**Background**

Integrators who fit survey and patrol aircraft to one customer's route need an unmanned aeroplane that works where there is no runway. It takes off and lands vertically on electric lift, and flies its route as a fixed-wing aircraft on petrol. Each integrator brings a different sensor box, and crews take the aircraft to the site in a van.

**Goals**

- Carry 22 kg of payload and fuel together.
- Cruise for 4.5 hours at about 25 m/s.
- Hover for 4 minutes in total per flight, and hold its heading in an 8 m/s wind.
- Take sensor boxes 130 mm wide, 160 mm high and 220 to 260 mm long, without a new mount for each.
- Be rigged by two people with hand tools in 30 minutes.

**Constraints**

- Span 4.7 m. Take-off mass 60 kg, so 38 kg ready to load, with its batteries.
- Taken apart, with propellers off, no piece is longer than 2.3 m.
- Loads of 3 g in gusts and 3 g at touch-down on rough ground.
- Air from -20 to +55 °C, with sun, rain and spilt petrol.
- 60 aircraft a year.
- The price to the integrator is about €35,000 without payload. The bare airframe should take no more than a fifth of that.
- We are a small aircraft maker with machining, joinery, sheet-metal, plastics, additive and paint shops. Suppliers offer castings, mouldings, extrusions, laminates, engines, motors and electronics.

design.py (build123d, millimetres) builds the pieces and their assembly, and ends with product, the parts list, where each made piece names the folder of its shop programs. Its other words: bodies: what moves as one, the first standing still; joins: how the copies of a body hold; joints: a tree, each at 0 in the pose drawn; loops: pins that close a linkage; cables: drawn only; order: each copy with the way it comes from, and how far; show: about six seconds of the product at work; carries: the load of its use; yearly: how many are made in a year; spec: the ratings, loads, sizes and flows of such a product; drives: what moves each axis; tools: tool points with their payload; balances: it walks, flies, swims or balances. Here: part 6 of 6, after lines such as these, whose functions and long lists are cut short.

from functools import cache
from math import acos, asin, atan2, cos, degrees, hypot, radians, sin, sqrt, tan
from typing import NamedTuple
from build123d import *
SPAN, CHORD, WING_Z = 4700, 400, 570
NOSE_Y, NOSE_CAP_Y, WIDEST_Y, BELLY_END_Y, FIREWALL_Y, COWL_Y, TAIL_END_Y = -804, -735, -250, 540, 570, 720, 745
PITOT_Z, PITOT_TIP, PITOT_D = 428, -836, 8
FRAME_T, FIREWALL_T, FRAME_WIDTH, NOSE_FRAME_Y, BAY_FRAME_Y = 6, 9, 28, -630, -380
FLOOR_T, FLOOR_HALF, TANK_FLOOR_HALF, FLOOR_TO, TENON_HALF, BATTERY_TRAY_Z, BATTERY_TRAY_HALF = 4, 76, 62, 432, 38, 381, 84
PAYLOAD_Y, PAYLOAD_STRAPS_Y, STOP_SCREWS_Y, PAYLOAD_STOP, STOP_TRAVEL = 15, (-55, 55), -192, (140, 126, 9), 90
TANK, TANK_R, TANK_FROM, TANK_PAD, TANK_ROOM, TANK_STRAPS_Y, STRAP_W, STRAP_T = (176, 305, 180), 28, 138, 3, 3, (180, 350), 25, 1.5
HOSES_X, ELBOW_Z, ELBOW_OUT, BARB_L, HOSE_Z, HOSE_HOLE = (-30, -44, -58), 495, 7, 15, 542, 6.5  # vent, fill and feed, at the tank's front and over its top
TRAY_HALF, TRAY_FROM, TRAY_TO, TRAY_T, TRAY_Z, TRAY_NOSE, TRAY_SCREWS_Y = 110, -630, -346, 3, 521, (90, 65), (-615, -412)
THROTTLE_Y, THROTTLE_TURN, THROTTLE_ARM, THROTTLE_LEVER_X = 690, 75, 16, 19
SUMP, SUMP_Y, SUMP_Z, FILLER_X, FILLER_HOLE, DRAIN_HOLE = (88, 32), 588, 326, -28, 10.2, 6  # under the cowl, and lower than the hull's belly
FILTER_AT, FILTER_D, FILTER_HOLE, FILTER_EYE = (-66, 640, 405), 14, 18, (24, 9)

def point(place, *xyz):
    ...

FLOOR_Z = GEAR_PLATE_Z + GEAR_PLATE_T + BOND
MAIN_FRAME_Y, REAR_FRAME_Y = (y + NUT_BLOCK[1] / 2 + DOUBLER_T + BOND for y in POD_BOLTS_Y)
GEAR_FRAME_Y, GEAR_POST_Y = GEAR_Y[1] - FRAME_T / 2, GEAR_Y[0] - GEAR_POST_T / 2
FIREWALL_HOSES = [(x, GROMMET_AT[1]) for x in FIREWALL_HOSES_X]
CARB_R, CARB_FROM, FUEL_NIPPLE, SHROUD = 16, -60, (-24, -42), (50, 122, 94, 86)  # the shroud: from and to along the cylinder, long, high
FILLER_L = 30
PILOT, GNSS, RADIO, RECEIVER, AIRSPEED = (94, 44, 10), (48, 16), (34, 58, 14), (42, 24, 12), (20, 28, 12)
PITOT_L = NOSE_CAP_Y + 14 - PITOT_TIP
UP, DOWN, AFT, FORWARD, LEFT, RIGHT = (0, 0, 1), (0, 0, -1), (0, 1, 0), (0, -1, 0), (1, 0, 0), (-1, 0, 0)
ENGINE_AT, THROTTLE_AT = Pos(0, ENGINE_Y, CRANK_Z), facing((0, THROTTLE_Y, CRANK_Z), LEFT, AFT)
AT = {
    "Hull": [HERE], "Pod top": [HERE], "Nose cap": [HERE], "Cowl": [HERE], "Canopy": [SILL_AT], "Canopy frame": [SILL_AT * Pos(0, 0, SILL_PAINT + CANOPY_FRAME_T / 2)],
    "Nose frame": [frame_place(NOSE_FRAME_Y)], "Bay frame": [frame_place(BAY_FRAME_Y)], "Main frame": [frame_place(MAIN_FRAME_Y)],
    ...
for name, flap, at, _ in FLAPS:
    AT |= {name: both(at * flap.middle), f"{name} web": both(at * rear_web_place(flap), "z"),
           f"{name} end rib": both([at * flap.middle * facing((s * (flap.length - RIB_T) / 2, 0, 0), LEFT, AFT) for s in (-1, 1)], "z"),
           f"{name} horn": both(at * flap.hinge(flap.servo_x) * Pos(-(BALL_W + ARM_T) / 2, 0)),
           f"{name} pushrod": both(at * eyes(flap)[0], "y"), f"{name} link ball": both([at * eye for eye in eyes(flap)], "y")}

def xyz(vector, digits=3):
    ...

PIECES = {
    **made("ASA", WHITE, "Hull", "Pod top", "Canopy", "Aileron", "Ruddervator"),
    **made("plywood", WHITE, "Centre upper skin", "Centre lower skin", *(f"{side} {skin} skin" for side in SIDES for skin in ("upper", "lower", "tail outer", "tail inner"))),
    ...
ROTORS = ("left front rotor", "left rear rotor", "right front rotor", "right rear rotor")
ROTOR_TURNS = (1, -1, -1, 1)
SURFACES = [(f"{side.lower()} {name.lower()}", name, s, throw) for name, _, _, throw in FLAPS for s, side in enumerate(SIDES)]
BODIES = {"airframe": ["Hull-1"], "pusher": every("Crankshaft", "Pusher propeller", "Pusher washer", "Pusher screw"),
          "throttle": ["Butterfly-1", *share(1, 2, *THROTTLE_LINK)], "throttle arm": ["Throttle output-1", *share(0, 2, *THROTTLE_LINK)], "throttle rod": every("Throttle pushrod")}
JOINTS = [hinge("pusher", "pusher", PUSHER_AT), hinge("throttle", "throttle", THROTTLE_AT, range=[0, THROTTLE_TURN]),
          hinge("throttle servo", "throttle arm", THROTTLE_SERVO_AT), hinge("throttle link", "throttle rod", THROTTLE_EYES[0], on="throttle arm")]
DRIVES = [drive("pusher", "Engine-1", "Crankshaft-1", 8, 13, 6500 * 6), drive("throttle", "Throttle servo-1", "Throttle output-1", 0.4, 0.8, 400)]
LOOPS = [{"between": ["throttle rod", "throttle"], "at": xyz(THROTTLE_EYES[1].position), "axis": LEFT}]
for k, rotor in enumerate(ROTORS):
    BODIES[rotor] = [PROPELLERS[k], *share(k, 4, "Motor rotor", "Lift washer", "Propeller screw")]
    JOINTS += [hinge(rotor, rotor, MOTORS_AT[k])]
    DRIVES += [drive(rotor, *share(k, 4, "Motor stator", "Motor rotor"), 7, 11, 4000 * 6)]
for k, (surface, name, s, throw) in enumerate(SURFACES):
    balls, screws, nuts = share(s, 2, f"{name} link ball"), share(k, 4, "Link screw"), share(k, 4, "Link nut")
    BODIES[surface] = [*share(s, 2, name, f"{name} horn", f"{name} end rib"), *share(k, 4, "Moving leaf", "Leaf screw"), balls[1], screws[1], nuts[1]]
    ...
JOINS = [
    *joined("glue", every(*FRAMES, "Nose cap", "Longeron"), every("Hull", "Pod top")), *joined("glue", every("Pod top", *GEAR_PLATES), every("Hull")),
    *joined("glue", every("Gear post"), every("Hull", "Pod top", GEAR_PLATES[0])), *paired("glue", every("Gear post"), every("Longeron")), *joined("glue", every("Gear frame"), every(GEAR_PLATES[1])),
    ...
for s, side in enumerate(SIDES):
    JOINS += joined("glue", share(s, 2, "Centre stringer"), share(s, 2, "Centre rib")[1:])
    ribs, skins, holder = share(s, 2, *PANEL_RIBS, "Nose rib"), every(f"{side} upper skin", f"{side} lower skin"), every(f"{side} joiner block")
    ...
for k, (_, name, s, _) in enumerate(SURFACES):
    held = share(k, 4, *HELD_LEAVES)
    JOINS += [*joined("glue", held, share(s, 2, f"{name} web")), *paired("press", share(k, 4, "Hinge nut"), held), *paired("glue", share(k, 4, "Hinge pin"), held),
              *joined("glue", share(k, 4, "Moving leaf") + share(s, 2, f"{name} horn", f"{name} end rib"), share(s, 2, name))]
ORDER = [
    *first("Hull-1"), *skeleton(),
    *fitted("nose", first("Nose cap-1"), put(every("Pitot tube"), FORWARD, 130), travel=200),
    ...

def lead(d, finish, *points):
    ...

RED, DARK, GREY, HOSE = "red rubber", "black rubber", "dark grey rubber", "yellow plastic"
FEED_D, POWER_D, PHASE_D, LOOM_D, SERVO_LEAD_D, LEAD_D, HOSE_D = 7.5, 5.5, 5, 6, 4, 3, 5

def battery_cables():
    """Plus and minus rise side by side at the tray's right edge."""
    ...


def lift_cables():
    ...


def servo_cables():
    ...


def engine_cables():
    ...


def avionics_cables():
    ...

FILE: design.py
def hoses():
    """Vent, fill and feed run without a joint from the tank's elbows, over its top and the engine's leads, and through the firewall into the cowl."""
    front, leads_y, bend = TANK_FROM - ELBOW_OUT, REAR_FRAME_Y - 48, SUMP_Y - FIREWALL_Y
    (filter_x, filter_y, filter_z), carb = FILTER_AT, point(ENGINE_AT, *FUEL_NIPPLE, 0)
    ends = ([((0, SUMP_Y, SUMP_Z + z), DOWN) for z in (FILLER_L, -25)], [((FILLER_X, SUMP_Y, SUMP_Z + FILLER_L), DOWN)],
            [((filter_x, SUMP_Y, filter_z + bend), DOWN), *(((filter_x, y, filter_z), AFT) for y in (SUMP_Y + bend, filter_y - 24))])
    leads = lead(HOSE_D, HOSE, ((filter_x, filter_y + 24, filter_z), AFT), *(((filter_x, carb.Y, z), UP) for z in (filter_z + 16, carb.Z - 24)), ((filter_x + 24, carb.Y, carb.Z), LEFT), (carb, LEFT))
    for x, (wall_x, wall_z), end in zip(HOSES_X, FIREWALL_HOSES, ends):
        over = ((front + bend, 0), (leads_y, HOSE_D), (REAR_FRAME_Y - 4, 0), (GEAR_FRAME_Y + FRAME_T, 0))
        leads += lead(HOSE_D, HOSE, *(((x, front, z), UP) for z in (ELBOW_Z + BARB_L, HOSE_Z - bend)), *(((x, y, HOSE_Z + rise), AFT) for y, rise in over),
                      *(((wall_x, y, wall_z), AFT) for y in (FIREWALL_Y - 20, FIREWALL_Y)), ((wall_x, SUMP_Y, wall_z - bend), DOWN), *end)
    for s in (1, -1):
        port = point(AT["Airspeed sensor"][0], -AIRSPEED[0] / 2 - 5, 4 * s, 6)
        leads += lead(4, "clear", ((0, PITOT_TIP + PITOT_L, PITOT_Z - 2 * s), AFT), ((-40, -680, 442 - 2 * s), (-1, 0.7, 0.7)), ((port.X + 8, TRAY_FROM - 28, port.Z - 30), (-0.2, 0.1, 1)),
                      ((port.X, TRAY_FROM, port.Z), AFT), (port, AFT))
    return leads


# Red and black wires have one core; grey leads and looms are sheathed and have their returns inside, and the spark plugs' leads return by their screens.
# The plugs on the bought units' own leads, the cable ties and the wire ties on the hoses' barbs are not drawn
#   Each lift motor (60 A): its 80 A controller, which limits its current, by 10 AWG silicone pairs (200 C) through pod plug, wing and boom plug, and three phase wires; commutation is sensorless.
# Servo rail: from each pack through a 15 A fuse and four diodes, 12 A with all five servos stalled.
#   Aileron and ruddervator servos (2.5 A each, a 4 A fuse each) and the controllers' signals: J2 left and J3 right, by the wing looms. Throttle servo (1 A, 2 A fuse): J4.
#   Satellite receivers (5 V 0.1 A) and their CAN bus: J2 and J3, by the looms and the panels' plugs; each has a 0.5 A fuse and a regulator of its own that limits a short to 0.4 A.
# Essential rail: from each pack through a 5 A fuse and a diode of its own, 3 A; no servo hangs on it.
#   Ignition (1 A, 2 A fuse), with its Hall sensor and two plug leads: J4, its plus through one pole of the stop switch on the deck and Q91. Its speed output is read through an optocoupler.
#   Contactor coil (0.5 A, 1 A fuse): J6, its plus through the other pole, the arming switch beside it and Q81. The engine is started by hand with the arming switch open.
#   Q81 and Q91 latch: the autopilot sets and clears each by a line of its own, and they stay on while it resets or loses its supply. An open switch clears them too.
# 5 V: three step-down converters of 2 A, each behind a 2 A fuse; neither of the autopilot's two leaves the equipment tray.
#   Autopilot (0.7 A with the control receiver, the airspeed sensor and the lift rail's sensor, which it feeds and reads): from the essential rail by J5 and from the servo rail by J8; either is enough.
#   Telemetry radio (0.8 A): from the essential rail by J9; only its signals go to the autopilot.
# Fuel: 8.7 L at most are metered in at the filler under the cowl, which leaves the tank's vent in air; from the pickup through the filter to the carburettor's own pump.
#   The only hose joints in the fuel bay are the tank's three elbows, over the drip tray and right behind the bay wall. Filler and filter are reached through the opening under the cowl.
CABLES = battery_cables() + lift_cables() + servo_cables() + engine_cables() + avionics_cables() + hoses()

LOAD_KG, FUEL_KG = 22, 6.5
LOAD_Y = round((PAYLOAD_Y * (LOAD_KG - FUEL_KG) + (TANK_FROM + TANK[1] / 2) * FUEL_KG) / LOAD_KG)

product = {
    "name": "Hybrid VTOL aeroplane, 4.7 m span",
    "yearly": 60,
    "pieces": PIECES,
    "bodies": BODIES,
    "joins": JOINS,
    "joints": JOINTS,
    "loops": LOOPS,
    "drives": DRIVES,
    # The rated 22 kg include the fuel. The rest is lowered into the cabin, slid aft to the bay wall, and held by its stop and two straps.
    # Both bear on the floor, and are counted at their common centre
    "carries": [{"on": ["Floor-1"], "newtons": 216}],
    "tools": [{"on": "Floor-1", "at": [0, LOAD_Y, FLOOR_Z + FLOOR_T], "payload_kg": LOAD_KG}],
    "balances": True,
    "cables": CABLES,
    "order": ORDER,
    "show": [
        {"move": {surface: throw for surface, _, _, throw in SURFACES}, "seconds": 0.6},
        {"move": {surface: -throw for surface, _, _, throw in SURFACES}, "seconds": 0.8},
        {"move": {surface: 0 for surface, *_ in SURFACES}, "seconds": 0.4},
        {"move": {rotor: 1080 * turn for rotor, turn in zip(ROTORS, ROTOR_TURNS)}, "seconds": 1.6, "steady": True},
        {"move": {"throttle": THROTTLE_TURN, "pusher": 720, **{rotor: 1800 * turn for rotor, turn in zip(ROTORS, ROTOR_TURNS)}}, "seconds": 1.2, "steady": True},
        {"move": {"pusher": 2160, **{surface: 10 for surface, *_ in SURFACES}}, "seconds": 1.4, "steady": True},
    ],
    # 60 kg at take-off less 22 kg of payload and fuel. The engine's temperature is that of its crankcase and shrouds.
    # With plywood, ASA and aluminium for carbon it weighs 42 kg with its cables, and takes off at 64 kg with the rated 22, within its rotors' rating
    "spec": {"size": [SPAN, None, 1185], "grams": 38000, "volts": 88.8, "hot": {"Engine-1": 110, "Muffler-1": 300, "Muffler-2": 300},
             "flows": [{"of": "gasoline", "bar": 0.2, "in": [HOSES_X[2], TANK_FROM, ELBOW_Z], "out": xyz(point(ENGINE_AT, 2 - CARB_R, FUEL_NIPPLE[1], 0)), "bore": 2}]},
}
